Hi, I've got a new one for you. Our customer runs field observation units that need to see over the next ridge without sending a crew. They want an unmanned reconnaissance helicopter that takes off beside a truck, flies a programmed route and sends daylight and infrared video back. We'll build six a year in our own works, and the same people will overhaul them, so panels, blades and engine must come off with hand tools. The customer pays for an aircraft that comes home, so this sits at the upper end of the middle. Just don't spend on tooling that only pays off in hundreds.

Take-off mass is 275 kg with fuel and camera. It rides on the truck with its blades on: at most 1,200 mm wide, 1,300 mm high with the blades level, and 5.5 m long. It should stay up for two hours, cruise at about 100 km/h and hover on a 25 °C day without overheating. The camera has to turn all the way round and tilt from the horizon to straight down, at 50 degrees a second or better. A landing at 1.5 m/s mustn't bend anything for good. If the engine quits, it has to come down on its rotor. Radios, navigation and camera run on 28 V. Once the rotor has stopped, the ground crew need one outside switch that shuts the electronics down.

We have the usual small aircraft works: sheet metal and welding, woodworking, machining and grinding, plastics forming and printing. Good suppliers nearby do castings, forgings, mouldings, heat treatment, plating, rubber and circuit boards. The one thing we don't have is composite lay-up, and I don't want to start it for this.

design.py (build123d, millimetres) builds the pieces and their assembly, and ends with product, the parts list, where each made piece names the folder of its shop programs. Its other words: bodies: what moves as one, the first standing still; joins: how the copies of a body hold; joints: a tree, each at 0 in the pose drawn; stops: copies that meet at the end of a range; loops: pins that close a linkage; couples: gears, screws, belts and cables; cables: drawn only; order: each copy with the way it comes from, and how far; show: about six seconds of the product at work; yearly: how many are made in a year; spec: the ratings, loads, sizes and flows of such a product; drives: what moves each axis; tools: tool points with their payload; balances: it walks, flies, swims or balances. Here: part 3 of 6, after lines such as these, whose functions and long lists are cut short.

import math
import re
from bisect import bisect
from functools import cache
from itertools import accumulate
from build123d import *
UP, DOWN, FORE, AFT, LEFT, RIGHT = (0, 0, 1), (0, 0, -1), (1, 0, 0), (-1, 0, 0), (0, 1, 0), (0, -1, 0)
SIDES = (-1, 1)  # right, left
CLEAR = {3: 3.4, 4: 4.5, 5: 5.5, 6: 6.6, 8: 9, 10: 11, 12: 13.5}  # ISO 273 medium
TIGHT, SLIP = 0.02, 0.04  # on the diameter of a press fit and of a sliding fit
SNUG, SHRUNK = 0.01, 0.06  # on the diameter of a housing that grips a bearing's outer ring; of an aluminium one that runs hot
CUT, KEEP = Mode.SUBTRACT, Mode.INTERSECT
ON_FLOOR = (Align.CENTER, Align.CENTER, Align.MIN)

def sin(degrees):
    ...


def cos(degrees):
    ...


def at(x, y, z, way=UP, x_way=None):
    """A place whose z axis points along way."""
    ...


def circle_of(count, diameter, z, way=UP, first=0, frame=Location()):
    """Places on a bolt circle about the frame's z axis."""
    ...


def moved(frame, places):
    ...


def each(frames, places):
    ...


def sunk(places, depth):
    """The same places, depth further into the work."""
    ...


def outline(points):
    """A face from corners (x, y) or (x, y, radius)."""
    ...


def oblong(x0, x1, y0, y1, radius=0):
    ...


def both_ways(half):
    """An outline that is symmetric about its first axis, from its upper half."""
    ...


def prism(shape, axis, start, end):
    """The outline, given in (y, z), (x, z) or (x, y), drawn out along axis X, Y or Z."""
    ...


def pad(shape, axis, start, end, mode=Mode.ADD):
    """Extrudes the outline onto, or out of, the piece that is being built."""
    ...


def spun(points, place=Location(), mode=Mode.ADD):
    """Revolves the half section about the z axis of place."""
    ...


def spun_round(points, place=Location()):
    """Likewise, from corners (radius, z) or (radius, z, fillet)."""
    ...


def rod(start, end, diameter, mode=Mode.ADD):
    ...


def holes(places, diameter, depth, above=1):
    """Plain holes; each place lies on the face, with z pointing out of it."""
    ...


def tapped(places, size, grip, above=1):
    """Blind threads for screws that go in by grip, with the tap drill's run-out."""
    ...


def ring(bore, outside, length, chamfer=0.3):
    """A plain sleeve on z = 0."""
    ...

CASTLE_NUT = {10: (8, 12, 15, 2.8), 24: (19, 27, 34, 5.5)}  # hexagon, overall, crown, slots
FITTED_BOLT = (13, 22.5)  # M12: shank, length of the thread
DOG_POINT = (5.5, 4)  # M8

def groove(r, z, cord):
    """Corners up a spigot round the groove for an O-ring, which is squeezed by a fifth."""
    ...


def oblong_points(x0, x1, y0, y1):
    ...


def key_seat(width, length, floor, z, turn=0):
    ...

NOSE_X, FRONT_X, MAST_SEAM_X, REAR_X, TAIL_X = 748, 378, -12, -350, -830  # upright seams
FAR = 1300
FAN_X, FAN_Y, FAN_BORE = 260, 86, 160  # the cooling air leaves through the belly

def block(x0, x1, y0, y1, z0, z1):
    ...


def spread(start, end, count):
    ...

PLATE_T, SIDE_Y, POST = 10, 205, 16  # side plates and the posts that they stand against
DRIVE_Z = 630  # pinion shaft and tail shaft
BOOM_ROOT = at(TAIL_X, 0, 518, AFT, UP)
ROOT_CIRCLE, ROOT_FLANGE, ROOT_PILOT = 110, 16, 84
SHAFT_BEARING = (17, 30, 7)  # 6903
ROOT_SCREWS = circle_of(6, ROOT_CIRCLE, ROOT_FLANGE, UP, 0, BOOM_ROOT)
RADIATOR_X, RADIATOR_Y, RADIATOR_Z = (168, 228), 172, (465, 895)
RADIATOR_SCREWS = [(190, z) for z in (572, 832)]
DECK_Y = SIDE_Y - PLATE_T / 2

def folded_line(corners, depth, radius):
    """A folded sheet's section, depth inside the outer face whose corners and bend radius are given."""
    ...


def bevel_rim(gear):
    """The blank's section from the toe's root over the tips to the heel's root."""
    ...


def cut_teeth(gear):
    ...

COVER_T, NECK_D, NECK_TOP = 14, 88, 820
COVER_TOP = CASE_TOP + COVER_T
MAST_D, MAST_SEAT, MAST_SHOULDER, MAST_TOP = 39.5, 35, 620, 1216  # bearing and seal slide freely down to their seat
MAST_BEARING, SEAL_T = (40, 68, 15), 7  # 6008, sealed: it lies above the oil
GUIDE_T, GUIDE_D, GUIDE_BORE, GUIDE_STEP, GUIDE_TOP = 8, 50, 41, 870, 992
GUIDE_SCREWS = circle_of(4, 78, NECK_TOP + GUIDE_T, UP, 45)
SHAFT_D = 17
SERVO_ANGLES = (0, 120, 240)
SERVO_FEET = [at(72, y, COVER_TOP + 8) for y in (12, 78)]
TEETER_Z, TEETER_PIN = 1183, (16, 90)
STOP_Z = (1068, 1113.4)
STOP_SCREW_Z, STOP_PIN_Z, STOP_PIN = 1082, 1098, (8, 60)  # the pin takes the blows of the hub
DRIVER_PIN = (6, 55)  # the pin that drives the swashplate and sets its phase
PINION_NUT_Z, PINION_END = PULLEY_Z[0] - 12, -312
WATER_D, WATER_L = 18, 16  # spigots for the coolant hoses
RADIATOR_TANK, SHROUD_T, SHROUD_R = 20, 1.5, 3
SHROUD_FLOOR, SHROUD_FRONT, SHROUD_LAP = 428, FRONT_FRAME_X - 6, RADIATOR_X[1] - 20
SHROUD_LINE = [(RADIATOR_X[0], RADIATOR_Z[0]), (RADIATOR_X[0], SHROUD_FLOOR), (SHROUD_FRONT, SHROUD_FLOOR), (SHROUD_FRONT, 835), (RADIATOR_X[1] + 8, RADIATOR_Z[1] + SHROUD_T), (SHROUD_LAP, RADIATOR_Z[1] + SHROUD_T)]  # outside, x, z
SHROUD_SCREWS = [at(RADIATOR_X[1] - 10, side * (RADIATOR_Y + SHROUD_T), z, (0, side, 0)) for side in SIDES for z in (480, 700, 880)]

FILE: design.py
FANS = [Pos(FAN_X, side * FAN_Y, SHROUD_FLOOR) for side in SIDES]
FAN_SIZE, FAN_H = 168, 60
FAN_SCREWS = [at(x, y, SHROUD_T) for x in (-72, 72) for y in (-72, 72)]
RADIATOR_IN, RADIATOR_OUT = (at(RADIATOR_X[0], y, z, AFT) for y, z in ((158, RADIATOR_Z[1] - RADIATOR_TANK / 2), (-150, RADIATOR_Z[0] + RADIATOR_TANK / 2)))


def make_radiator():
    (x0, x1), (z0, z1) = RADIATOR_X, RADIATOR_Z
    with BuildPart() as part:
        pad(oblong(x0, x1, -RADIATOR_Y, RADIATOR_Y), "Z", z0, z1)
        add([prism(oblong(x0 - 1, x1 + 1, y - 3.5, y + 3.5), "Z", z0 + RADIATOR_TANK, z1 - RADIATOR_TANK) for y in range(-150, 151, 10)], mode=CUT)  # its fins are left off
        rod((x0 + 18, 110, z1), (x0 + 18, 110, z1 + 28), 34)  # pressure cap
        for place in (RADIATOR_IN, RADIATOR_OUT):
            rod(place.position, (place * Pos(0, 0, WATER_L)).position, WATER_D)
        for place in sunk(radiator_screws(), PLATE_T):
            rod(place.position, (place * Pos(0, 0, RADIATOR_Y - DECK_Y)).position, 20)
        tapped(sunk(radiator_screws(), PLATE_T), 6, 15)
        tapped(sunk(SHROUD_SCREWS, SHROUD_T), 5, 8.5)
    return part.part


def radiator_screws():
    return [at(x, side * (DECK_Y + PLATE_T), z, (0, side, 0)) for side in SIDES for x, z in RADIATOR_SCREWS]


def make_shroud():
    outer, inner = (folded_line(SHROUD_LINE, depth, SHROUD_R + SHROUD_T) for depth in (0, SHROUD_T))
    with BuildPart() as part:
        pad(outer + inner[::-1], "Y", -RADIATOR_Y, RADIATOR_Y)
        holes(sunk(FANS, -SHROUD_T), FAN_BORE, SHROUD_T + 1)
        holes(each(FANS, FAN_SCREWS), CLEAR[5], SHROUD_T + 1)
    return part.part


def make_shroud_side():
    """Lies in (x, z)."""
    with BuildPart() as part:
        pad([*folded_line(SHROUD_LINE, 0, SHROUD_R + SHROUD_T), (SHROUD_LAP, RADIATOR_Z[0], 3)], "Z", 0, SHROUD_T)
        holes([at(p.position.X, p.position.Z, SHROUD_T) for p in SHROUD_SCREWS[:3]], CLEAR[5], SHROUD_T + 1)
    return part.part


def make_fan():
    half = FAN_SIZE / 2
    with BuildPart() as part:
        pad(oblong(-half, half, -half, half, 10), "Z", -12, 0)
        rod((0, 0, -FAN_H), (0, 0, 0), FAN_SIZE - 2)
        holes([at(0, 0, 0)], FAN_BORE, FAN_H + 1)
        rod((0, 0, -FAN_H), (0, 0, -2), 70)
        add([prism(oblong(30, FAN_BORE / 2 + 1, -1, 1), "Z", -FAN_H, 20 - FAN_H).rotate(Axis.Z, 360 * k / 11) for k in range(11)])  # guide vanes; the impeller is left off
        holes(sunk(FAN_SCREWS, SHROUD_T), 5, 13)
    return part.part


COUPLING_L, COUPLING_D = 54, 42


def coupling(near, far, diameter=COUPLING_D):
    """Clamp hubs either side of a disc pack, along -z."""
    r, hub = diameter / 2, 20
    with BuildPart() as part:
        spun([(near / 2, 0), (r, 0, 1), (r, -hub), (r - 6, -hub), (r - 6, -hub - 5), (r, -hub - 5), (r, hub + 5 - COUPLING_L), (r - 6, hub + 5 - COUPLING_L), (r - 6, hub - COUPLING_L), (r, hub - COUPLING_L),
              (r, -COUPLING_L, 1), (far / 2, -COUPLING_L), (far / 2, 22 - COUPLING_L), (5, 22 - COUPLING_L), (5, -22), (near / 2, -22)])
    return part.part


# ================================================================ rod ends and links
BALL = {6: (14, 9, 18), 4: (9.6, 6.4, 12)}  # by bolt: sphere, neck, width
ROD_END_L, ROD_END_THREAD, EYE_D, EYE_W = 30, 16, 21, 7


def make_ball(size=6):
    """The bolt runs along x."""
    sphere, neck, width = BALL[size]
    with BuildPart() as part:
        Sphere(sphere / 2, rotation=(0, 90, 0))
        rod((-width / 2, 0, 0), (width / 2, 0, 0), neck)
        rod((-width, 0, 0), (width, 0, 0), size + 0.02, CUT)
    return part.part


def socket_for(size, z):
    add(Solid.make_sphere(BALL[size][0] / 2 + 0.03).rotate(Axis.Y, 90).translate((0, 0, z)), mode=CUT)


def make_rod_end():
    with BuildPart() as part:
        rod((-EYE_W / 2, 0, 0), (EYE_W / 2, 0, 0), EYE_D)
        spun([(0, 6), (3.2, 6), (5, 13), (5, ROD_END_L, 0.5), (0, ROD_END_L)])
        socket_for(6, 0)
        holes([at(0, 0, ROD_END_L)], 6, ROD_END_THREAD)
    return part.part


def link_place(here, there, ball):
    """A rod end on the ball at here, with its shank toward there."""
    return at(*here, Vector(there) - Vector(here), Plane(ball).x_dir)


def ball_bolt(ball, size=6, way=1):
    """The place of the screw through a ball, with its head on the ball's +x or -x side."""
    return ball * at(way * BALL[size][2] / 2, 0, 0, (way, 0, 0))


BALL_BOLT_GRIP = 12  # of an M6 x 30
ROD_IN = 12  # a rod goes this far into its rod end

# ================================================================ swashplate and servos
SWASH_Z, SWASH_BALL, SWASH_BEARING = 940, (45, 75, 43, 28, 66), (90, 115, 13)  # GEH45, which tilts 14 degrees: bore, outside, widths, sphere; 61818
FIXED_R, FIXED_DROP, TURNING_R, TURNING_RISE = 118, 22, 98, 9  # circles of the balls, and their heights from the middle
SWASH = Pos(0, 0, SWASH_Z)
SERVO_Z, SERVO_ARM, SERVO_X, SERVO_HUB = 790, 45, (48, 96), 5
ARM_T = FIXED_R - BALL[6][2] / 2 - SERVO_X[1] - SERVO_HUB
SERVO_LINK = SWASH_Z - FIXED_DROP - SERVO_Z
SCISSOR_ARM, SCISSOR_LINK, SCISSOR_W, SCISSOR_LUG, SCISSOR_H = 56, 66, 22, 10, 14
COLLAR_H = 24
DRIVER_Z = SWASH_Z + TURNING_RISE + SCISSOR_LINK
FIXED_SCISSOR_ANGLE, GUIDE_PLAY = 180, 0.08


def fixed_ball(angle):
    return SWASH * Rot(0, 0, angle) * Pos(FIXED_R, 0, -FIXED_DROP)


def turning_ball(angle):
    return SWASH * Rot(0, 0, angle) * Pos(TURNING_R, 0, TURNING_RISE)


def make_guide():
    r, track, bore, top = (GUIDE_D - GUIDE_PLAY) / 2, (SWASH_BALL[0] - GUIDE_PLAY) / 2, GUIDE_BORE / 2, NECK_TOP + GUIDE_T
    with BuildPart() as part:
        spun([(bore, NECK_TOP, 0.5), (NECK_D / 2, NECK_TOP, 0.5), (NECK_D / 2, top, 0.5), (r, top), (r, GUIDE_STEP), (track, GUIDE_STEP + 10), (track, GUIDE_TOP, 0.7), (bore, GUIDE_TOP, 0.3)])
        holes(GUIDE_SCREWS, CLEAR[5], GUIDE_T + 1)
        holes([at(r, 0, SWASH_Z - FIXED_DROP - SCISSOR_LINK, FORE)], DOG_POINT[0] + 0.1, r - bore + 1)  # the fixed collar's screw goes in here
    return part.part


def make_swash_ball():
    bore, _, width, _, sphere = SWASH_BALL
    with BuildPart() as part:
        Sphere(sphere / 2)
        pad(oblong(-50, 50, -50, 50), "Z", -width / 2, width / 2, KEEP)
        holes([at(0, 0, width)], bore, 2 * width)
    return part.part


def make_swash_socket():
    _, outside, _, width, sphere = SWASH_BALL
    with BuildPart() as part:
        Cylinder(outside / 2 + TIGHT / 2, width)
        Sphere(sphere / 2 + 0.04, mode=CUT)
    return part.part


def star(hub_d, reach, angles, z0, z1, width=18):
    """A hub with an arm at each angle."""
    with BuildSketch() as plan:
        Circle(hub_d / 2)
        for angle in angles:
            add(outline(both_ways([(hub_d / 2 - 12, width / 2 + 7), (reach, width / 2)])).rotate(Axis.Z, angle))
        fillet([v for v in plan.vertices() if abs(math.hypot(v.X, v.Y) - hub_d / 2) < 0.01 and sum(v in e.vertices() and e.geom_type == GeomType.LINE for e in plan.edges())], 7)
    pad(plan.face(), "Z", z0, z1)


# Two retainers shut the bearings in, so that the links can pull as well as push.
RETAINER_T, SWASH_TOP = 2, SWASH_BALL[3] / 2
SWASH_BEARING_Z = SWASH_TOP - SWASH_BEARING[2]
UPPER_RETAINER_SCREWS = circle_of(6, (SWASH_BALL[1] + SWASH_BEARING[0]) / 2, SWASH_TOP + RETAINER_T, UP, 30)
LOWER_RETAINER_SCREWS = circle_of(6, 124.5, SWASH_BEARING_Z - RETAINER_T, DOWN, 15)


def retainer(bore, outside, z, screws, size):
    with BuildPart() as part:
        spun(oblong_points(bore / 2, outside / 2, z, z + RETAINER_T))
        holes(screws, CLEAR[size], RETAINER_T + 1)
    return part.part


def make_upper_retainer():
    return retainer(70, 95, SWASH_TOP, UPPER_RETAINER_SCREWS, 3)


def make_lower_retainer():
    return retainer(109, 135, SWASH_BEARING_Z - RETAINER_T, LOWER_RETAINER_SCREWS, 4)


def make_fixed_ring():
    outside, width = SWASH_BALL[1], SWASH_BALL[3]
    angles = (*SERVO_ANGLES, FIXED_SCISSOR_ANGLE)
    with BuildPart() as part:
        star(100, FIXED_R - BALL[6][2] / 2, angles, -FIXED_DROP - 8, -FIXED_DROP + 8)
        rod((0, 0, -FIXED_DROP), (0, 0, width / 2 - SWASH_BEARING[2]), 97)
        rod((0, 0, 0), (0, 0, width / 2), SWASH_BEARING[0] + TIGHT)
        holes([at(0, 0, width / 2)], outside, width)
        holes([at(0, 0, 0)], outside - 5, 40)
        tapped(sunk(UPPER_RETAINER_SCREWS, RETAINER_T), 3, 6)
        tapped(sunk([SWASH.inverse() * ball_bolt(fixed_ball(a)) for a in angles], BALL[6][2]), 6, BALL_BOLT_GRIP)
    return part.part


def make_turning_ring():
    top, angles = SWASH_TOP, (0, 90, 270)
    with BuildPart() as part:
        star(134, TURNING_R - BALL[6][2] / 2, angles, TURNING_RISE - 8, TURNING_RISE + 8)
        holes([at(0, 0, top)], SWASH_BEARING[1] - TIGHT, 20, 0)
        holes([at(0, 0, 20)], SWASH_BEARING[1] - 7, 20)
        tapped(sunk(LOWER_RETAINER_SCREWS, RETAINER_T), 4, 6)
        tapped(sunk([SWASH.inverse() * ball_bolt(turning_ball(a)) for a in angles], BALL[6][2]), 6, BALL_BOLT_GRIP)
    return part.part


SCISSOR_PIN = (6, SCISSOR_W)


def collar_screw(bore):
    return at(-bore / 2 - 8, 0, 0, AFT)


def collar(bore, pivot):
    with BuildPart() as part:
        star(bore + 16, pivot + 7, (0,), -COLLAR_H / 2, COLLAR_H / 2, SCISSOR_LUG)
        for side in SIDES:
            pad(oblong(pivot - 11, pivot + 30, side * SCISSOR_LUG / 2, side * 30, 3), "Z", -COLLAR_H, COLLAR_H, CUT)
            pad(oblong(pivot - 11, pivot + 30, side * 6, side * 30), "Y", -30, 30, CUT)
        holes([at(0, 0, COLLAR_H / 2)], bore + SLIP, COLLAR_H + 1)
        holes([at(pivot, SCISSOR_LUG / 2, 0, LEFT)], SCISSOR_PIN[0] + SLIP, SCISSOR_LUG + 1)
        holes([collar_screw(bore)], 8, 10)
    return part.part


def make_fixed_collar():
    return collar(GUIDE_D - GUIDE_PLAY, FIXED_R - SCISSOR_ARM)


def make_turning_collar():
    with BuildPart() as part:
        add(collar(MAST_D, TURNING_R - SCISSOR_ARM))
        holes([at(0, MAST_D, 0, LEFT)], DRIVER_PIN[0] - TIGHT, 2 * MAST_D)
    return part.part


def make_scissor_arm():
    r = SCISSOR_H / 2
    with BuildPart() as part:
        pad(oblong(-r, SCISSOR_ARM + r, -r, r, r), "Y", -SCISSOR_W / 2, SCISSOR_W / 2)
        pad(oblong(-20, 12, -SCISSOR_LUG / 2 - 0.1, SCISSOR_LUG / 2 + 0.1, 3.1), "Z", -r - 1, r + 1, CUT)
        pad(oblong(SCISSOR_ARM - 13, SCISSOR_ARM + 20, -EYE_W / 2 - 0.1, EYE_W / 2 + 0.1, 3.1), "Z", -r - 1, r + 1, CUT)
        holes([at(x, SCISSOR_W / 2, 0, LEFT) for x in (0, SCISSOR_ARM)], SCISSOR_PIN[0] - TIGHT, SCISSOR_W + 1)
    return part.part


EYE_BOLT_L = SCISSOR_LINK - ROD_END_L + ROD_IN


def make_eye_bolt():
    with BuildPart() as part:
        rod((0, -EYE_W / 2, 0), (0, EYE_W / 2, 0), 14)
        rod((0, 0, 0), (0, 0, EYE_BOLT_L), 6)
        holes([at(0, EYE_W / 2, 0, LEFT)], SCISSOR_PIN[0] + SLIP, EYE_W + 1)
    return part.part


SERVO_SHAFT = at(SERVO_X[1], SERVO_ARM, SERVO_Z, FORE, RIGHT)  # x points along the arm
ARM_SCREWS = circle_of(4, 22, SERVO_HUB + ARM_T, UP, 45)


def make_servo():
    with BuildPart() as part:
        pad([(20, COVER_TOP), (70, COVER_TOP), (70, SERVO_Z + 25, 18), (20, SERVO_Z + 25, 18)], "X", *SERVO_X)
        pad(oblong(*SERVO_X, 4, 86, 5), "Z", COVER_TOP, COVER_TOP + 8)
        holes([SERVO_SHAFT], 24.4, 12)
        holes(SERVO_FEET, CLEAR[6], 9, 0)
    return part.part


def make_servo_output():
    with BuildPart() as part:
        spun([(0, -11.8), (12, -11.8), (12, 0.3), (16, 0.3), (16, SERVO_HUB), (5, SERVO_HUB), (5, SERVO_HUB + 3, 0.5), (0, SERVO_HUB + 3)])
        holes(sunk(ARM_SCREWS, ARM_T), 4, 4.6)
    return part.part


def make_servo_arm():
    with BuildPart() as part:
        with BuildSketch(Plane.XY.offset(SERVO_HUB)):
            Circle(17)
            with Locations((SERVO_ARM, 0)):
                Circle(8)
            make_hull()
        extrude(amount=ARM_T)
        holes([at(0, 0, SERVO_HUB + ARM_T)], 10 + SLIP, ARM_T + 1)
        holes([at(SERVO_ARM, 0, SERVO_HUB + ARM_T)], 6, ARM_T + 1)
        holes(ARM_SCREWS, CLEAR[4], ARM_T + 1)
    return part.part


# ================================================================ main rotor
ROTOR_YAW, TEETER, BLADE_PITCH = 4, 2, 12
UNDERSLING, TEETER_STOP = 25, 10
ROTOR_R, CHORD, LEADING, TWIST, CONE = 2200, 200, 55, 8, 1.3
HUB_X, HUB_Y, HUB_Z = 48, 45, (-38, 28)
HUB_OPENING = (33, 26)
BUSH_D, TEETER_LINER = 22, (16, 18, 25)  # ISO 3547, PTFE-lined: it runs dry, and is sized with a mandrel once it is pressed in
# The 60 kN that a blade pulls go from a shoulder inside the grip through the thrust bearing into the spindle's nut; the cap only carries the seal and the horn.
GRIP_BEARINGS, GRIP_THRUST, GRIP_SEAL = ((40, 55, 20), (30, 45, 20)), (30, 52, 16), (50, 62)  # NKI 40/20, NKI 30/20; 81206
CAP_X, FLANGE_X, FLANGE_D, BARREL_D = 54, (66, 76), 96, 64
GRIP_BEARINGS_X, THRUST_X, SPINDLE_TAPER, SPINDLE_FILLET = (69, 122), 150, (90, 118), 5
SHIM_X = THRUST_X + GRIP_THRUST[2]
SPINDLE_THREAD, SPINDLE_NUT_X, SPINDLE_PIN = 24, SHIM_X + 8, (5, 36)
SHIM_SEAL, SHIM_SEAL_Z, GRIP_LEAD_IN = (48, 2.5), 4.5, (177, 180)  # an O-ring holds the grease in against the rotor's spin; the fork's bore is wider, and a cone leads the ring in
SPINDLE_PIN_X, SPINDLE_END = SPINDLE_NUT_X + CASTLE_NUT[SPINDLE_THREAD][0] + 3, SPINDLE_NUT_X + CASTLE_NUT[SPINDLE_THREAD][1] + 1
FORK_X, FORK_GAP, FORK_H, FORK_W = (188, 268), 36, BARREL_D, 116
BLADE_BOLTS, BLADE_BOLT_D = [at(248, y, FORK_H / 2) for y in (-34, 38)], FITTED_BOLT[0] + SLIP / 2  # uneven, so that a blade can't go in upside down
ALONG = at(0, 0, 0, FORE, LEFT)  # z along the blade, x toward its leading edge
FLANGE_SCREWS = circle_of(8, 83, FLANGE_X[1], UP, 22.5 - BLADE_PITCH, ALONG)
HORN_R, HORN_H, HORN_W = TURNING_R, 24, 20
ROTOR = Rot(0, 0, ROTOR_YAW)
HUB = ROTOR * Pos(0, 0, TEETER_Z) * Rot(0, TEETER, 0) * Pos(0, 0, -UNDERSLING)
ARMS = [HUB * Rot(0, 0, angle) for angle in (0, 180)]
GRIPS = [arm * Rot(BLADE_PITCH, 0, 0) for arm in ARMS]
PITCH_LINK = TEETER_Z - UNDERSLING - SWASH_Z - TURNING_RISE


def hub_blank():
    (root, tip), thread = (bore / 2 + TIGHT / 4 for bore, _, _ in GRIP_BEARINGS), SPINDLE_THREAD / 2
    relief = [(thread - 1.15, SHIM_X, 1), (thread - 1.15, SHIM_X + 5, 3), (thread, SHIM_X + 7)]
    half = [(62, HUB_X), (root, HUB_X, SPINDLE_FILLET), (root, SPINDLE_TAPER[0]), (tip, SPINDLE_TAPER[1], 10), (tip, SHIM_X), *relief, (thread, SPINDLE_END - 1), (thread - 1, SPINDLE_END), (0, SPINDLE_END)]
    with BuildPart() as part:
        spun_round([*half, *((p[0], -p[1], *p[2:]) for p in half[::-1])], ALONG)
    return part.part


def make_hub():
    """One steel yoke with both spindles; the origin lies on the pitch axis."""
    low, high = HUB_Z
    with BuildPart() as part:
        add(hub_blank())
        side = [(-HUB_X - 1, low), (HUB_X + 1, low), (HUB_X + 1, high - 2), (30, high), (0, UNDERSLING + 19, 16), (-30, high), (-HUB_X - 1, high - 2)]
        add(block(-HUB_X, HUB_X, -70, 70, -70, 70) - prism(side, "Y", -HUB_Y, HUB_Y), mode=CUT)
        pad(oblong(-HUB_OPENING[0], HUB_OPENING[0], -HUB_OPENING[1], HUB_OPENING[1], 9), "Z", -70, 70, CUT)
        holes([at(0, HUB_Y, UNDERSLING, LEFT)], BUSH_D, 2 * HUB_Y + 1)
        holes([at(end * SPINDLE_PIN_X, SPINDLE_THREAD / 2, 0, LEFT) for end in SIDES], SPINDLE_PIN[0] - TIGHT, SPINDLE_THREAD + 1)
    return part.part


def make_teeter_bush():
    """z runs out from the mast."""
    bore, seat, face = TEETER_LINER[1] / 2, (BUSH_D + TIGHT) / 2, MAST_D / 2 + 0.1
    with BuildPart() as part:
        spun([(bore, face, 0.3), (13, face, 0.3), (13, HUB_OPENING[1]), (seat, HUB_OPENING[1]), (seat, HUB_Y, 0.5), (bore, HUB_Y, 0.3)])
    return part.part


def make_teeter_liner():
    bore, outside, length = TEETER_LINER
    return ring(bore + SLIP, outside + 2 * TIGHT, length)


STOP_SCREW = at(36, 0, STOP_SCREW_Z, FORE)


def make_teeter_stop():
    (z0, z1), half = STOP_Z, 12
    with BuildPart() as part:
        pad([(15, z0), (48, z0), (48, z0 + 4), (32, z1), (15, z1)], "Y", -half, half)
        rod((0, 0, z0 - 1), (0, 0, z1 + 1), MAST_D, CUT)
        holes([at(15, 0, STOP_PIN_Z, AFT)], STOP_PIN[0] + SLIP, STOP_PIN[1] / 2 - 14)
        holes([STOP_SCREW], CLEAR[5], 20)
        holes([STOP_SCREW], 9.5, 0, 15)
    return part.part


MAST_CAP_T = 5


def make_mast_cap():
    with BuildPart() as part:
        z0, z1 = MAST_TOP - 13, MAST_TOP + MAST_CAP_T
        spun([(MAST_D / 2 + 0.1, z0, 0.5), (25, z0, 0.5), (25, z1, 2), (6.5, z1), (6.5, MAST_TOP), (MAST_D / 2 + 0.1, MAST_TOP)])
    return part.part


def make_lifting_eye():
    with BuildPart() as part:
        spun([(0, -MAST_CAP_T - 13), (6, -MAST_CAP_T - 13, 0.7), (6, 0), (15, 0), (13, 5), (0, 5)])
        with Locations((0, 0, 18)):
            Torus(14, 4.5, rotation=(90, 0, 0))
    return part.part


def make_grip_cap():
    r, seat, bore = GRIP_BEARINGS[0][1] / 2 - SLIP / 2, GRIP_SEAL[1] / 2, GRIP_SEAL[0] / 2 + 0.5
    with BuildPart() as part:
        spun([(bore, CAP_X + SEAL_T), (seat, CAP_X + SEAL_T), (seat, CAP_X, 0.5), (FLANGE_D / 2, CAP_X, 1), (FLANGE_D / 2, FLANGE_X[0]), (r, FLANGE_X[0]), (r, GRIP_BEARINGS_X[0], 0.5), (bore, GRIP_BEARINGS_X[0])])
        holes(moved(ALONG.inverse(), FLANGE_SCREWS), 6, FLANGE_X[1] - CAP_X + 1)
    return part.part

def thrust_half(bearing, shaft):
    """One washer of a thrust bearing with half its rollers; the shaft's lies outboard."""
    bore, outside, width = bearing
    z, r0, r1 = (width / 2 + 0.02) * shaft, bore / 2 + 0.5 * (not shaft), outside / 2 - 0.5 * shaft
    with BuildPart() as part:
        spun([(r0, z), (r1, z, outside / 52), (r1, z + width / 2 - 0.02), (r0, z + width / 2 - 0.02)])
    return part.part


def make_spindle_collar():
    """It covers the spindle's fillet; the seal runs on it, and the grip rests against it when the rotor stands."""
    bore, land, end = GRIP_BEARINGS[0][0] / 2 + 0.05, GRIP_SEAL[0] / 2, GRIP_BEARINGS_X[0]
    with BuildPart() as part:
        spun([(bore, HUB_X, SPINDLE_FILLET), (35, HUB_X, 0.5), (35, CAP_X - 0.2, 0.5), (land, CAP_X - 0.2), (land, end - 1, 1), (22.2, end - 1), (22.2, end), (bore, end)])
    return part.part


def make_spindle_shim():
    """The nut clamps it on the spindle's shoulder."""
    bore, r, thick = SPINDLE_THREAD / 2 + 0.05, GRIP_THRUST[1] / 2, SPINDLE_NUT_X - SHIM_X
    with BuildPart() as part:
        spun([(bore, 0, 0.3), (r, 0, 0.5), *groove(r, SHIM_SEAL_Z, SHIM_SEAL[1]), (r, thick, 0.3), (bore, thick, 0.3)])
    return part.part


def make_spindle_sleeve():
    (root, tip), (x0, x1) = (bore / 2 + 0.15 for bore, _, _ in GRIP_BEARINGS), SPINDLE_TAPER
    start, end = GRIP_BEARINGS_X[0] + GRIP_BEARINGS[0][2], GRIP_BEARINGS_X[1]
    with BuildPart() as part:
        spun([(root, start), (root + 2.1, start), (root + 2.1, x0 + 14), (tip + 2.1, end), (tip, end), (tip, x1 + 1), (root, x0 + 1)])
    return part.part


def grip_blank():
    (near, far), seat = ((outside - SNUG) / 2 for _, outside, _ in GRIP_BEARINGS), GRIP_THRUST[1] / 2 + SLIP / 4
    first, second = (x + width for x, (_, _, width) in zip(GRIP_BEARINGS_X, GRIP_BEARINGS))
    x0, x1, r, mouth = *FLANGE_X, FLANGE_D / 2, SHIM_SEAL[0] / 2 + SHIM_SEAL[1] + 0.2
    with BuildPart() as part:
        spun_round([(near + 0.5, x0), (r, x0), (r, x1 - 1), (r - 1, x1), (BARREL_D / 2, x1), (BARREL_D / 2, 170, 30), (66, 236), (66, FORK_X[1]),
                    (mouth, FORK_X[1]), (mouth, GRIP_LEAD_IN[1]), (seat + 0.2, GRIP_LEAD_IN[0]), (seat + 0.2, SHIM_X + 1), (seat, SHIM_X),
                    (seat, THRUST_X, 1), (16.5, THRUST_X), (16.5, second + 0.5), (18.5, second + 0.5), (19, second), (far, second), (far, GRIP_BEARINGS_X[1]), (far + 1.5, GRIP_BEARINGS_X[1] - 3), (far + 1.5, first), (near, first), (near, x0 + 0.5)], ALONG)
    return part.part


HORN_SCREWS, HORN_FOOT = (0, 7), 20  # these two of the flange's screws hold the horn too


def make_grip():
    x0, x1 = FORK_X
    with BuildPart() as part:
        add(grip_blank())
        add(block(150, x1 + 1, -70, 70, -70, 70) - prism(both_ways([(140, FORK_W / 2), (x1, FORK_W / 2, 18)]), "Z", -FORK_H / 2, FORK_H / 2), mode=CUT)
        pad(oblong(x0, x1 + 20, -FORK_GAP / 2, FORK_GAP / 2, 8.5), "Y", -70, 70, CUT)
        holes(BLADE_BOLTS, BLADE_BOLT_D, FORK_H + 1)
        holes(FLANGE_SCREWS, CLEAR[6], FLANGE_X[1] - FLANGE_X[0] + 1)
    return part.part


def make_pitch_horn():
    x0, foot, tip = FLANGE_X[1], HORN_FOOT, BALL[6][2] / 2
    inner, near, far = BARREL_D / 2 + 0.5, HORN_R - HORN_W / 2, HORN_R + HORN_W / 2
    screws = [Rot(BLADE_PITCH, 0, 0) * FLANGE_SCREWS[k] for k in HORN_SCREWS]
    with BuildPart() as part:
        pad([(tip, near), (tip, far), (x0 - 8, far, 20), (x0 + foot, near - 14, 20), (x0 + foot, inner), (x0, inner), (x0, near - 20, 12), (x0 - 20, near, 12)], "Z", -HORN_H / 2, HORN_H / 2)
        pad(oblong(inner, 50, -22, 22), "X", x0, x0 + foot)
        holes(sunk(screws, -foot), CLEAR[6], foot + 1)
        tapped([at(tip, HORN_R, 0, AFT)], 6, BALL_BOLT_GRIP)
    return part.part


def make_pitch_rod():
    length, thread = PITCH_LINK - 2 * (ROD_END_L - ROD_IN), 19
    with BuildPart() as part:
        half = [(0, 0), (3, 0, 0.6), (3, thread), (2.3, thread), (2.3, thread + 2), (5, thread + 2, 1)]
        spun([*half, *((p[0], length - p[1], *p[2:]) for p in half[::-1])])
    return part.part


def foil(x, leading, chord, thick, pitch=0, rise=0, tail=2.2):
    """A symmetric blade section across x, as upper face, nose, lower face and trailing edge."""
    def point(s, side):
        half = 5 * thick * (0.2969 * math.sqrt(s) - 0.126 * s - 0.3516 * s ** 2 + 0.2843 * s ** 3 - 0.1036 * s ** 4) + s * tail / 2
        return Vector(x, leading - s * chord, side * half).rotate(Axis.X, pitch) + (0, 0, rise)
    flank = (1, 0.8, 0.6, 0.42, 0.28, 0.17, 0.09, 0.04)
    upper, lower = [point(s, 1) for s in flank], [point(s, -1) for s in flank[::-1]]
    nose = [point(0.04, 1), point(0.016, 1), point(0.004, 1), point(0, 1), point(0.004, -1), point(0.016, -1), point(0.04, -1)]
    return Wire([Edge.make_spline(upper), Edge.make_spline(nose), Edge.make_spline(lower), Edge.make_line(lower[-1], upper[0])])


def root_section(x, leading, trailing, thick):
    corners = [(x, trailing, thick / 2), (x, leading, thick / 2), (x, leading, -thick / 2), (x, trailing, -thick / 2)]
    return Wire([Edge.make_line(a, b) for a, b in zip(corners, corners[1:] + corners[:1])])


BLADE_ROOT_X = (SPINDLE_END + 4, FORK_X[1] + 6, 385)


SPAR_ROOT_Y, SPAR_Y, BOND = -FORK_W / 2 - 1, 3, 0.1
SPAR_EDGE = [(150, -200), (150, SPAR_ROOT_Y), (420, SPAR_ROOT_Y, 200), (560, SPAR_Y, 200), (ROTOR_R + 50, SPAR_Y)]
DOWEL = (6, 40)
DOWELS = [at(x, SPAR_Y - DOWEL[1] / 2, (x - BLADE_ROOT_X[2]) * sin(CONE), LEFT) for x in spread(680, 2080, 6)]
BALANCE_SCREW = Pos(ROTOR_R, 0, (ROTOR_R - BLADE_ROOT_X[2]) * sin(CONE)) * Rot(-TWIST, 0, 0) * at(0, 20, 0, FORE)  # its length is chosen to balance the pair


def blade_body():
    (x0, x1, x2), thick = BLADE_ROOT_X, FORK_GAP - 0.04
    trailing = lambda x: LEADING - CHORD + 0.5 * (x2 - x)
    return Solid.make_loft([root_section(x0, LEADING, trailing(x0), thick), root_section(x1, LEADING, trailing(x1), thick), foil(x2, LEADING, CHORD, 25),
                            foil(ROTOR_R, LEADING, CHORD, 18, -TWIST, (ROTOR_R - x2) * sin(CONE))], ruled=True)


def blade_piece(gap, mode):
    """What lies ahead of, or behind, the glue line."""
    add(blade_body())
    pad([(p[0] + gap, p[1] - gap, *p[2:]) for p in (*SPAR_EDGE, (ROTOR_R + 50, -200))], "Z", -100, 100, mode)
    holes(sunk(DOWELS, -DOWEL[1] - 1), DOWEL[0] + 0.1, DOWEL[1] + 2, 0)


def make_blade_spar():
    with BuildPart() as part:
        blade_piece(0, CUT)
        holes(BLADE_BOLTS, BLADE_BOLT_D, FORK_H)
        tapped([BALANCE_SCREW], 8, 45)
    return part.part


def make_blade_afterbody():
    with BuildPart() as part:
        blade_piece(BOND, KEEP)
    return part.part


# ================================================================ boom, stabiliser and fin
BOOM_TOP, BOOM_T, TRIM_PLAY = 590, 1.5, 0.08  # the pressed halves are trimmed short all round
SPIGOT_PLAY = 0.4  # the halves are welded on a backing mandrel, which sizes the bore and leaves no bead in it; the holes are drilled afterwards
BOOM_STATIONS = [(TAIL_X, 72), (-915, 72), (-2385, 53), (-2520, 53)]  # x, radius; the top line is level
BOOM_END = at(BOOM_STATIONS[-1][0], 0, BOOM_TOP - BOOM_STATIONS[-1][1], AFT, UP)
HANGER_X, HANGER_T = (-1346, -1940), 18
STABILISER_X, STABILISER_SPAN, STABILISER_Z = (-1740, -1520), 950, (598, 610)
FIN_Y, FIN_T = -73, 18
FIN_LINES = [(232, -2582, -2671), (534, -2323, -2533), (994, -2594, -2703)]  # z, leading edge, trailing edge
FIN_BOLTS = [at(x, FIN_Y - FIN_T / 2, z, RIGHT) for x, z in ((-2482, 537), (-2421, 537), (-2482, 572), (-2403, 572), (-2482, 502), (-2440, 502))]
TAIL_SKID_X, TAIL_SKID_IN = -2606, 58


def boom_radius(x):
    (x0, r0), (x1, r1) = BOOM_STATIONS[1:3]
    return min(max(r0 + (r1 - r0) * (x - x0) / (x1 - x0), r1), r0)


def boom_body(depth=0, past=0):
    stations = [(x + past * ((k == 0) - (k == 3)), r) for k, (x, r) in enumerate(BOOM_STATIONS)]
    return Solid.make_loft([Wire([Edge.make_circle(r - depth, Plane((x, 0, BOOM_TOP - r), UP, FORE))]) for x, r in stations], ruled=True)


def on_boom(x, angle, lift=0):
    """The place on the boom at an angle from its top, toward the left."""
    r = boom_radius(x)
    return at(x, (r + lift) * sin(angle), BOOM_TOP - r + (r + lift) * cos(angle), (0, sin(angle), cos(angle)))


BOOM_ROOT_SCREWS = [on_boom(x, angle) for x in (-866, -898) for angle in range(-150, 180, 60)]
BOOM_END_SCREWS = [on_boom(-2506, angle) for angle in (-150, -30, 30, 90, 150)] + [on_boom(-2400, angle) for angle in (-150, -30, 30, 90, 150)]
HANGER_FOOT = 5.3


def hanger_rivets(x):
    return [on_boom(x, side * math.degrees(28 / boom_radius(x)), HANGER_FOOT) for side in SIDES]


def boom_half(side):
    with BuildPart() as part:
        add(boom_body())
        add(boom_body(BOOM_T, 1), mode=CUT)
        add(block(BOOM_END.position.X + TRIM_PLAY, TAIL_X - TRIM_PLAY, side * TRIM_PLAY, side * 100, 0, FAR), mode=KEEP)
        mine = lambda places: [p for p in places if p.position.Y * side > 0]
        holes(mine(BOOM_ROOT_SCREWS + BOOM_END_SCREWS), CLEAR[5], 5)
        holes(mine(hanger_rivets(HANGER_X[0]) + hanger_rivets(HANGER_X[1])), 4.1, HANGER_FOOT + 5)
        if side < 0:
            holes(FIN_BOLTS[:2], CLEAR[6], 40)
    return part.part


def make_right_boom_half():
    return boom_half(-1)


def make_left_boom_half():
    return boom_half(1)


def make_boom_root():
    r, pilot = BOOM_STATIONS[0][1] - BOOM_T - SPIGOT_PLAY / 2, ROOT_PILOT / 2 - 0.1
    with BuildPart() as part:
        spun([(pilot - 5, -6, 0.5), (pilot, -6, 0.7), (pilot, 0), (r, 0, 0.5), (r, 82, 1.5), (r - 7, 82, 0.5), (r - 7, ROOT_FLANGE), (pilot - 5, ROOT_FLANGE, 0.5)])
        holes(moved(BOOM_ROOT.inverse(), ROOT_SCREWS), CLEAR[8], ROOT_FLANGE + 1)
        holes(moved(BOOM_ROOT.inverse(), BOOM_ROOT_SCREWS), 5, 12)
    return part.part


BRACKET_T = 12
BRACKET_SCREWS = [BOOM_END * at(x, y, BRACKET_T) for x in (-22, 22) for y in (-24, 24)]
TAIL_WIRE = BOOM_END * at(0, 0, BRACKET_T)


def make_boom_plug():
    r = BOOM_STATIONS[-1][1] - BOOM_T - SPIGOT_PLAY / 2
    with BuildPart() as part:
        spun([(10, 0, 0.5), (r, 0, 0.5), (r, -132, 1.5), (r - 7, -132, 0.5), (r - 7, -10), (10, -10)])
        holes(moved(BOOM_END.inverse(), sunk(BRACKET_SCREWS, BRACKET_T)), 6, 10.5)
        holes(moved(BOOM_END.inverse(), BOOM_END_SCREWS), 5, 12)
        holes(moved(BOOM_END.inverse(), FIN_BOLTS[:2]), 6, 43)
    return part.part


def hanger(x):
    """Stands across the boom, on its top line."""
    r, (_, outside, width) = boom_radius(x + HANGER_T / 2), SHAFT_BEARING
    feet = [[(p.Y, p.Z) for p in ((rivet * Pos(0, y, z)).position for y, z in ((-8 * side, 0), (8 * side, 0), (8 * side, -12)))] for side, rivet in zip(SIDES, hanger_rivets(x))]
    with BuildPart() as part:
        pad([(*feet[0][0], 3), *feet[0][1:], *feet[1][:0:-1], (*feet[1][0], 3), (outside / 2 + 4, DRIVE_Z + outside / 2 + 4, outside / 2 + 3.9), (-outside / 2 - 4, DRIVE_Z + outside / 2 + 4, outside / 2 + 3.9)], "X", -HANGER_T / 2, HANGER_T / 2)
        rod((-20, 0, BOOM_TOP - r), (20, 0, BOOM_TOP - r), 2 * r, CUT)
        holes([at(-HANGER_T / 2, 0, DRIVE_Z, AFT)], 26, HANGER_T + 1)
        holes([at(-HANGER_T / 2, 0, DRIVE_Z, AFT)], outside - SNUG, HANGER_T / 2 + width / 2)
        holes(moved(Pos(-x, 0, 0), hanger_rivets(x)), 4.1, 10, 0)
    return part.part


def make_front_hanger():
    return hanger(HANGER_X[0])


def make_rear_hanger():
    return hanger(HANGER_X[1])


TAIL_ROTOR_X, TAIL_ROTOR_Y, TAIL_R = -2605, 165, 375
TAIL_STUB = 122  # from the tail rotor's axis to the end of the input shaft
TAIL_SHAFT_X = (PINION_END - 10, TAIL_ROTOR_X + TAIL_STUB + 10)
SHAFT_WALL = 2  # aluminium like the boom, so that the two grow alike between the shaft's three bearings


def make_tail_shaft():
    with BuildPart() as part:
        Cylinder(SHAFT_D / 2 - SLIP / 2, TAIL_SHAFT_X[0] - TAIL_SHAFT_X[1], align=ON_FLOOR)
        Hole(SHAFT_D / 2 - SHAFT_WALL)
    return part.part


STABILISER_SCREWS = [at(x, y, STABILISER_Z[1]) for x in (-1650, -1580) for y in (-38, 38)]


def make_stabiliser():
    (x0, x1), (z0, z1) = STABILISER_X, STABILISER_Z
    with BuildPart() as part:
        with BuildSketch(Plane.XZ):
            with BuildLine():
                Polyline((x1, z0 + 2), (x1, z0), (x0, z0), (x0, z0 + 2), (x0 + 75, z1), (x1 - 45, z1))
                TangentArc((x1 - 45, z1), (x1, z0 + 2), tangent=(1, 0))
            make_face()
        extrude(amount=STABILISER_SPAN / 2, both=True)
        holes(STABILISER_SCREWS, CLEAR[5], z1 - z0 + 1)
    return part.part


def make_stabiliser_saddle():
    with BuildPart() as part:
        pad(oblong(-1668, -1562, -46, 46, 8), "Z", 576, STABILISER_Z[0])
        add(boom_body(-0.1), mode=CUT)
        tapped(sunk(STABILISER_SCREWS, STABILISER_Z[1] - STABILISER_Z[0]), 5, 8)
    return part.part


def fin_section(z, front, back):
    chord, r = front - back, FIN_T / 2
    point = lambda share, y: Vector(front - share * chord, FIN_Y + y, z)
    corners = [point(0.17, -r), point(0.8, -r), point(1, -1.5), point(1, 1.5), point(0.8, r), point(0.17, r)]
    nose = Edge.make_spline([corners[-1], point(0.05, 0.7 * r), point(0, 0), point(0.05, -0.7 * r), corners[0]], [FORE, AFT])
    return Wire([*(Edge.make_line(a, b) for a, b in zip(corners, corners[1:])), nose])


def make_fin():
    with BuildPart() as part:
        add(Solid.make_loft([fin_section(*line) for line in FIN_LINES], ruled=True))
        holes(FIN_BOLTS, CLEAR[6], FIN_T + 1)
        holes([at(TAIL_SKID_X, FIN_Y, FIN_LINES[0][0], DOWN)], 8.1, TAIL_SKID_IN + 1)
    return part.part


FIN_SEAT = FIN_Y + FIN_T / 2


def make_fin_saddle():
    with BuildPart() as part:
        pad(oblong(-2496, -2390, 493, 581, 8), "Y", FIN_SEAT, -34)
        add(boom_body(), mode=CUT)
        holes(sunk(FIN_BOLTS[:2], FIN_T), CLEAR[6], 20)
        tapped(sunk(FIN_BOLTS[2:], FIN_T), 6, 10.5)
    return part.part


TAIL_SKID = (TAIL_SKID_IN + 8, 20, 45)  # first straight, bend radius, second straight


def make_tail_skid():
    first, radius, second = TAIL_SKID
    with BuildPart() as part:
        with BuildLine() as path:
            FilletPolyline((0, 0, 0), (0, 0, -first - radius), (-second - radius, 0, -first - radius), radius=radius)
        with BuildSketch():
            Circle(4)
        sweep(path=path.wire())
    return part.part


# ================================================================ tail gearbox and tail rotor
TAIL = Pos(TAIL_ROTOR_X, 0, DRIVE_Z)
TAIL_IN = TAIL * at(0, 0, 0, AFT, UP)  # z points to the apex
TAIL_OUT = TAIL * at(0, 0, 0, LEFT, UP)  # z is the product's y, x runs along a blade
BOX_R, BOX_FRONT, BOX_Y, BOX_BORE = 36, 44, 42, 50
TAIL_BEARING, COVER_D, COVER_FLANGE = (15, 32, 9), 68, 6  # 6002, sealed; the box is packed with grease, and its covers are set in liquid gasket
WHEEL_BEARING, WHEEL_PHASE = (15, 42, 13), -6  # 6302, next to the overhung wheel
TAIL_COVER_SCREWS = circle_of(4, 59, COVER_FLANGE, UP, 45)
TAIL_COVERS = {"cap": TAIL * at(0, -BOX_Y, 0, RIGHT, UP), "nose": TAIL * at(0, BOX_Y, 0, LEFT, UP), "input": TAIL * at(BOX_FRONT, 0, 0, FORE, UP)}
NOSE_L, INPUT_L = 33, 46
SHELF_Z = (DRIVE_Z - BOX_R - BRACKET_T, DRIVE_Z - BOX_R)
BOX_SCREWS = [at(TAIL_ROTOR_X + 33, y, SHELF_Z[0], DOWN) for y in (-31, 31)] + [at(TAIL_ROTOR_X - 29, y, SHELF_Z[0], DOWN) for y in (-8, 8)]
ACTUATOR_SIZE, ACTUATOR_Y, ACTUATOR_ROD = 44, (-38, 72), 18  # its rod runs in ball guides, which take the yoke's moment
ACTUATOR_Z = SHELF_Z[0] - ACTUATOR_SIZE / 2
ACTUATOR_SCREWS = [at(TAIL_ROTOR_X + 14, y, SHELF_Z[0] - ACTUATOR_SIZE, DOWN) for y in (-24, 24)]
TAIL_FILLER = TAIL * at(10, 0, BOX_R)
TAIL_LIGHT = at(BOOM_END.position.X - BRACKET_T, 0, 513, AFT)
SLIDER_BEARING, YOKE_Y = (25, 37, 7), (91, 101)  # 6805; a lip and a retainer shut its outer ring in, a shoulder and a circlip its inner one
YOKE_D, CIRCLIP = 53, (23.9, 28.8, 1.2)  # DIN 471
YOKE_RETAINER_SCREWS = circle_of(4, 45, YOKE_Y[0] - RETAINER_T, DOWN, 45)
SLIDER_KEY, SLIDER_KEY_Y = (5, 5, 45), 82
TAIL_LINK, TAIL_HORN, TAIL_BALL_R, TAIL_PITCH = 57, 30, 12, 8  # -7.5 to 23.5 degrees at 4000 rpm: up to 340 N, where full engine torque asks 265
SPIDER_Y = TAIL_ROTOR_Y - TAIL_LINK
TAIL_STROKE = 8
TAIL_HUB_D, TAIL_GRIP_BEARING, TAIL_GRIP_Z = 28, (12, 24, 20), (18, 24, 60, 108)  # NKI 12/20; grip: its start, the bearing's seat, the fork's root, its end
TAIL_THRUST, TAIL_SHIM = (12, 26, 7.5), (18, 25, 0.5)  # AXK 1226 between its washers, for the 11 kN that a blade pulls; DIN 988
TAIL_WASHER, TAIL_THREAD, TAIL_NUT_PIN = (10.5, 25, 4), 10, (2.5, 16)  # DIN 7349; the pinned nut clamps it on the spindle's shoulder
TAIL_SHIM_Z = TAIL_GRIP_Z[1] + TAIL_GRIP_BEARING[2]
TAIL_THRUST_Z = TAIL_SHIM_Z + TAIL_SHIM[2]
TAIL_WASHER_Z = TAIL_THRUST_Z + TAIL_THRUST[2]
TAIL_NUT_Z = TAIL_WASHER_Z + TAIL_WASHER[2]
TAIL_NUT_PIN_Z, TAIL_SPINDLE_END = TAIL_NUT_Z + CASTLE_NUT[TAIL_THREAD][0] + 1.5, TAIL_NUT_Z + 14
TAIL_ROOT_T, DOUBLER_T, TAIL_CHORD = 12, 2, 80
TAIL_FORK_GAP, TAIL_GRIP_W, TAIL_GRIP_T = TAIL_ROOT_T + 2 * (BOND + DOUBLER_T) + 0.04, 32, 35
TAIL_BOLT, TAIL_BOLT_D = at(0, TAIL_GRIP_T / 2, 94, LEFT), 10
TAIL_ROOT_X, TAIL_LEADING = (TAIL_SPINDLE_END + 2, TAIL_GRIP_Z[3] + 6, 155), 20  # the blade's start, the end of its flat root, the start of its section
TAIL_HUB = TAIL * at(0, TAIL_ROTOR_Y, 0)  # z runs along a blade
TAIL_ARMS = [TAIL_HUB * Rot(0, angle, 0) for angle in (0, 180)]
TAIL_GRIPS = [arm * Rot(0, 0, TAIL_PITCH) for arm in TAIL_ARMS]
TAIL_HORN_BALL = at(-TAIL_HORN, 0, TAIL_BALL_R, FORE, UP)
TAIL_SPIDER_BALL = Pos(-TAIL_HORN, -TAIL_LINK, TAIL_BALL_R)
TAIL_PIN = (5, 26)
GEAR_PIN_Z = -30


def make_tail_gearbox():
    with BuildPart() as part:
        pad([(BOX_FRONT, -BOX_R), (BOX_FRONT, BOX_R), (-BOX_R, BOX_R, BOX_R - 1), (-BOX_R, -BOX_R)], "Y", -BOX_Y, BOX_Y)
        holes([at(0, BOX_Y, 0, LEFT)], BOX_BORE, 2 * BOX_Y + 1)
        holes([at(BOX_FRONT, 0, 0, FORE)], BOX_BORE, BOX_FRONT - 2)
        for cover in TAIL_COVERS.values():
            tapped(moved(TAIL.inverse() * cover, sunk(TAIL_COVER_SCREWS, COVER_FLANGE)), 4, 6)
        tapped(moved(TAIL.inverse(), sunk(BOX_SCREWS, BRACKET_T)), 5, 8)
        holes([TAIL.inverse() * TAIL_FILLER], 10, 16)
    return part.part


def tail_cover(outside, inside):
    """A flange with a spigot on z = 0; the rest of its section is given, outside from the flange on, inside back to the spigot."""
    r = BOX_BORE / 2 - SLIP / 2
    with BuildPart() as part:
        spun([(r, -4, 0.5), (r, 0), (COVER_D / 2, 0), (COVER_D / 2, COVER_FLANGE, 0.5), *outside, *inside])
        holes(TAIL_COVER_SCREWS, CLEAR[4], COVER_FLANGE + 1)
    return part.part


def make_tail_cap():
    bore = (TAIL_BEARING[1] - SNUG) / 2
    return tail_cover([(23, COVER_FLANGE), (23, 11, 1.5), (14, 11), (14, 13, 1), (0, 13)], [(0, 7.5), (bore - 3, 7.5), (bore - 3, 5), (bore, 5), (bore, -4, 0.5)])


def make_tail_nose():
    bore = (TAIL_BEARING[1] - SNUG) / 2
    return tail_cover([(23, COVER_FLANGE), (20, NOSE_L, 1)], [(8.5, NOSE_L), (8.5, NOSE_L - 2), (bore - 3, NOSE_L - 2), (bore - 3, NOSE_L - 4), (bore, NOSE_L - 4), (bore, -4, 0.5)])


def make_tail_input():
    near, far, seat = (WHEEL_BEARING[1] - SNUG) / 2, (TAIL_BEARING[1] - SNUG) / 2, WHEEL_BEARING[2] - 4
    return tail_cover([(25.5, COVER_FLANGE), (25.5, seat + 4), (21, seat + 12), (21, INPUT_L, 1)],
                      [(far, INPUT_L, 0.5), (far, INPUT_L - TAIL_BEARING[2]), (far - 3, INPUT_L - TAIL_BEARING[2]), (far - 3, seat + 1), (near - 4, seat + 1), (near - 4, seat), (near, seat), (near, -4, 0.5)])


def tail_wheel_blank():
    rim, r = bevel_rim("tail wheel"), TAIL_BEARING[0] / 2 + TIGHT / 4
    with BuildPart() as part:
        spun([(0, rim[0][1]), *rim, (rim[3][0] - 3, rim[3][1] - 3), (10, rim[3][1] - 3, 1), (10, 4 - BOX_FRONT), (r, 4 - BOX_FRONT), (r, -TAIL_STUB, 0.5), (0, -TAIL_STUB)])
    return part.part


def make_tail_wheel():
    with BuildPart() as part:
        add(tail_wheel_blank())
        cut_teeth("tail wheel")
    return part.part


def make_tail_collar():
    return ring(TAIL_BEARING[0] + 0.1, 20, TAIL_STUB - 22 - BOX_FRONT - INPUT_L)


def tail_pinion_blank():
    rim, bore = bevel_rim("tail pinion"), TAIL_BEARING[0] / 2 + SLIP / 2
    with BuildPart() as part:
        spun([(bore, rim[0][1], 0.3), *rim, (13, rim[3][1] - 1), (13, 5 - BOX_Y), (10, 5 - BOX_Y), (10, 4 - BOX_Y), (bore, 4 - BOX_Y, 0.3)])
    return part.part


def make_tail_pinion():
    with BuildPart() as part:
        add(tail_pinion_blank())
        cut_teeth("tail pinion")
        holes([at(13, 0, GEAR_PIN_Z - 1.5, FORE)], TAIL_PIN[0] - TIGHT, 27)
    return part.part


OUTPUT_BEARINGS_Y = (-BOX_Y - 5, BOX_Y + NOSE_L - 4 - TAIL_BEARING[2])


def make_tail_output():
    r, (near, far) = TAIL_BEARING[0] / 2 + TIGHT / 4, OUTPUT_BEARINGS_Y
    with BuildPart() as part:
        spun([(0, near), (r, near, 0.5), (r, far - 8), (10, far - 8, 0.5), (10, far), (r, far), (r, TAIL_ROTOR_Y + TAIL_HUB_D / 2 + 2, 1), (0, TAIL_ROTOR_Y + TAIL_HUB_D / 2 + 2)])
        key_seat(SLIDER_KEY[0], SLIDER_KEY[2], TAIL_BEARING[0] / 2 - 3, SLIDER_KEY_Y)
        holes([at(r, 0, GEAR_PIN_Z - 1.5, FORE), at(0, r, TAIL_ROTOR_Y, LEFT)], TAIL_PIN[0] - TIGHT, 16)
    return part.part


def make_tail_bracket():
    x0, (z0, z1) = BOOM_END.position.X, SHELF_Z
    with BuildPart() as part:
        pad([(x0, 497), (x0, z1), (TAIL_ROTOR_X - BOX_R, z1), (TAIL_ROTOR_X - BOX_R, z0), (x0 - BRACKET_T, z0, 9), (x0 - BRACKET_T, 497)], "Y", -37, 37)
        holes(BRACKET_SCREWS, CLEAR[6], BRACKET_T + 1)
        holes(BOX_SCREWS, CLEAR[5], BRACKET_T + 1)
        holes(sunk(ACTUATOR_SCREWS, ACTUATOR_SIZE), 5, BRACKET_T + 1)
        holes([TAIL_WIRE], 18, BRACKET_T + 1)
        holes([TAIL_LIGHT], 8, BRACKET_T + 1)
    return part.part


def make_tail_light():
    with BuildPart() as part:
        spun([(0, -10), (4, -10, 0.5), (4, 0), (12, 0), (17, 20), (17, 70), (11, 104), (11, 118), (8, 125), (0, 128)])
    return part.part


ACTUATOR = at(TAIL_ROTOR_X - 4, 0, ACTUATOR_Z, LEFT, UP)
YOKE_SCREW = ACTUATOR * at(0, 0, YOKE_Y[1])


def make_actuator():
    half = ACTUATOR_SIZE / 2
    with BuildPart() as part:
        pad(oblong(TAIL_ROTOR_X - half, TAIL_ROTOR_X + half, ACTUATOR_Z - half, ACTUATOR_Z + half, 3), "Y", *ACTUATOR_Y)
        way = ACTUATOR_ROD / 2 + 0.05
        add(prism(oblong(-way, way, -way, way, 2), "Z", ACTUATOR_Y[1] - 90 - TAIL_STROKE, ACTUATOR_Y[1]).moved(ACTUATOR), mode=CUT)
        holes(ACTUATOR_SCREWS, CLEAR[5], ACTUATOR_SIZE + 1)
    return part.part


def make_actuator_rod():
    with BuildPart() as part:
        half = ACTUATOR_ROD / 2
        pad(oblong(-half, half, -half, half, 2), "Z", ACTUATOR_Y[1] - 90, YOKE_Y[0])
        tapped([at(0, 0, YOKE_Y[0])], 8, 15)
    return part.part


def make_pitch_yoke():
    """Lies across the tail rotor's shaft, which is z."""
    (z0, z1), (_, outside, width) = YOKE_Y, SLIDER_BEARING
    eye = (TAIL_OUT.inverse() * YOKE_SCREW).position
    with BuildPart() as part:
        with BuildSketch(Plane.XY.offset(z0)):
            Circle(YOKE_D / 2)
            with Locations((eye.X, eye.Y)):
                Circle(13)
            make_hull()
        extrude(amount=z1 - z0)
        holes([at(0, 0, z1)], outside - 4, z1 - z0 + 1)
        holes([at(0, 0, z0, DOWN)], outside - SNUG, width)
        holes([at(eye.X, eye.Y, z1)], CLEAR[8], z1 - z0 + 1)
        tapped(sunk(YOKE_RETAINER_SCREWS, RETAINER_T), 3, 6)
    return part.part


def make_yoke_retainer():
    return retainer(SLIDER_BEARING[1] - 4, YOKE_D, YOKE_Y[0] - RETAINER_T, YOKE_RETAINER_SCREWS, 3)


def make_circlip():
    bore, outside, thick = CIRCLIP
    with BuildPart() as part:
        spun(oblong_points(bore / 2, outside / 2, 0, thick))
        pad(oblong(0, outside, -2, 2), "Z", 0, thick, CUT)
    return part.part


def make_spider():
    """Slides on its key along z."""
    reach, z0 = TAIL_HORN - BALL[4][2] / 2, SPIDER_Y - 4
    with BuildPart() as part:
        half = [(TAIL_BALL_R + 5, -reach), (TAIL_BALL_R + 5, 4, 4), (5, 15, 4), (5 - TAIL_BALL_R, 15, 2.5), (5 - TAIL_BALL_R, reach)]
        pad(half + [(-p[0], -p[1], *p[2:]) for p in half], "Z", z0, z0 + 8)
        seat, groove_r, face = SLIDER_BEARING[0] / 2 + TIGHT / 4, CIRCLIP[0] / 2, YOKE_Y[0]
        spun([(0, face - 4), (seat, face - 4, 0.5), (seat, face - 1.3), (groove_r, face - 1.3), (groove_r, face), (seat, face), (seat, face + SLIDER_BEARING[2]), (14, face + SLIDER_BEARING[2]), (14, z0), (0, z0)])
        holes([at(0, 0, z0 + 8)], TAIL_BEARING[0] + 0.06, 30)
        pad(oblong(0, TAIL_BEARING[0] / 2 + 2.3, -SLIDER_KEY[0] / 2 - 0.03, SLIDER_KEY[0] / 2 + 0.03), "Z", 80, 120, CUT)
        tapped(moved(TAIL_OUT.inverse(), sunk([ball_bolt(arm * TAIL_SPIDER_BALL, 4, -1) for arm in TAIL_ARMS], BALL[4][2])), 4, 8)
    return part.part


def make_ball_link():
    with BuildPart() as part:
        rod((0, 0, 5), (0, 0, TAIL_LINK - 5), 4.4)
        rod((-2.3, 0, 0), (2.3, 0, 0), 13.5)
        rod((0, -2.3, TAIL_LINK), (0, 2.3, TAIL_LINK), 13.5)
        socket_for(4, 0)
        socket_for(4, TAIL_LINK)
    return part.part


def make_tail_hub():
    r, small, seat = TAIL_HUB_D / 2, TAIL_GRIP_BEARING[0] / 2 + TIGHT / 4, TAIL_GRIP_Z[1]
    thread, neck = TAIL_THREAD / 2, 7.8
    half = [(r, 14), (r - 2, 16), (neck, 16, 1.5), (neck, seat), (small, seat), (small, TAIL_WASHER_Z), (thread, TAIL_WASHER_Z), (thread, TAIL_SPINDLE_END - 0.8), (thread - 0.8, TAIL_SPINDLE_END), (0, TAIL_SPINDLE_END)]
    with BuildPart() as part:
        spun_round([*half, *((p[0], -p[1], *p[2:]) for p in half[::-1])])
        holes([at(0, r, 0, LEFT)], TAIL_BEARING[0] + SLIP, TAIL_HUB_D + 1)
        holes([at(r, 0, 0, FORE)], TAIL_PIN[0] - TIGHT, TAIL_HUB_D + 1)
        holes([at(thread, 0, end * TAIL_NUT_PIN_Z, FORE) for end in SIDES], TAIL_NUT_PIN[0] - TIGHT, TAIL_THREAD + 1)
    return part.part
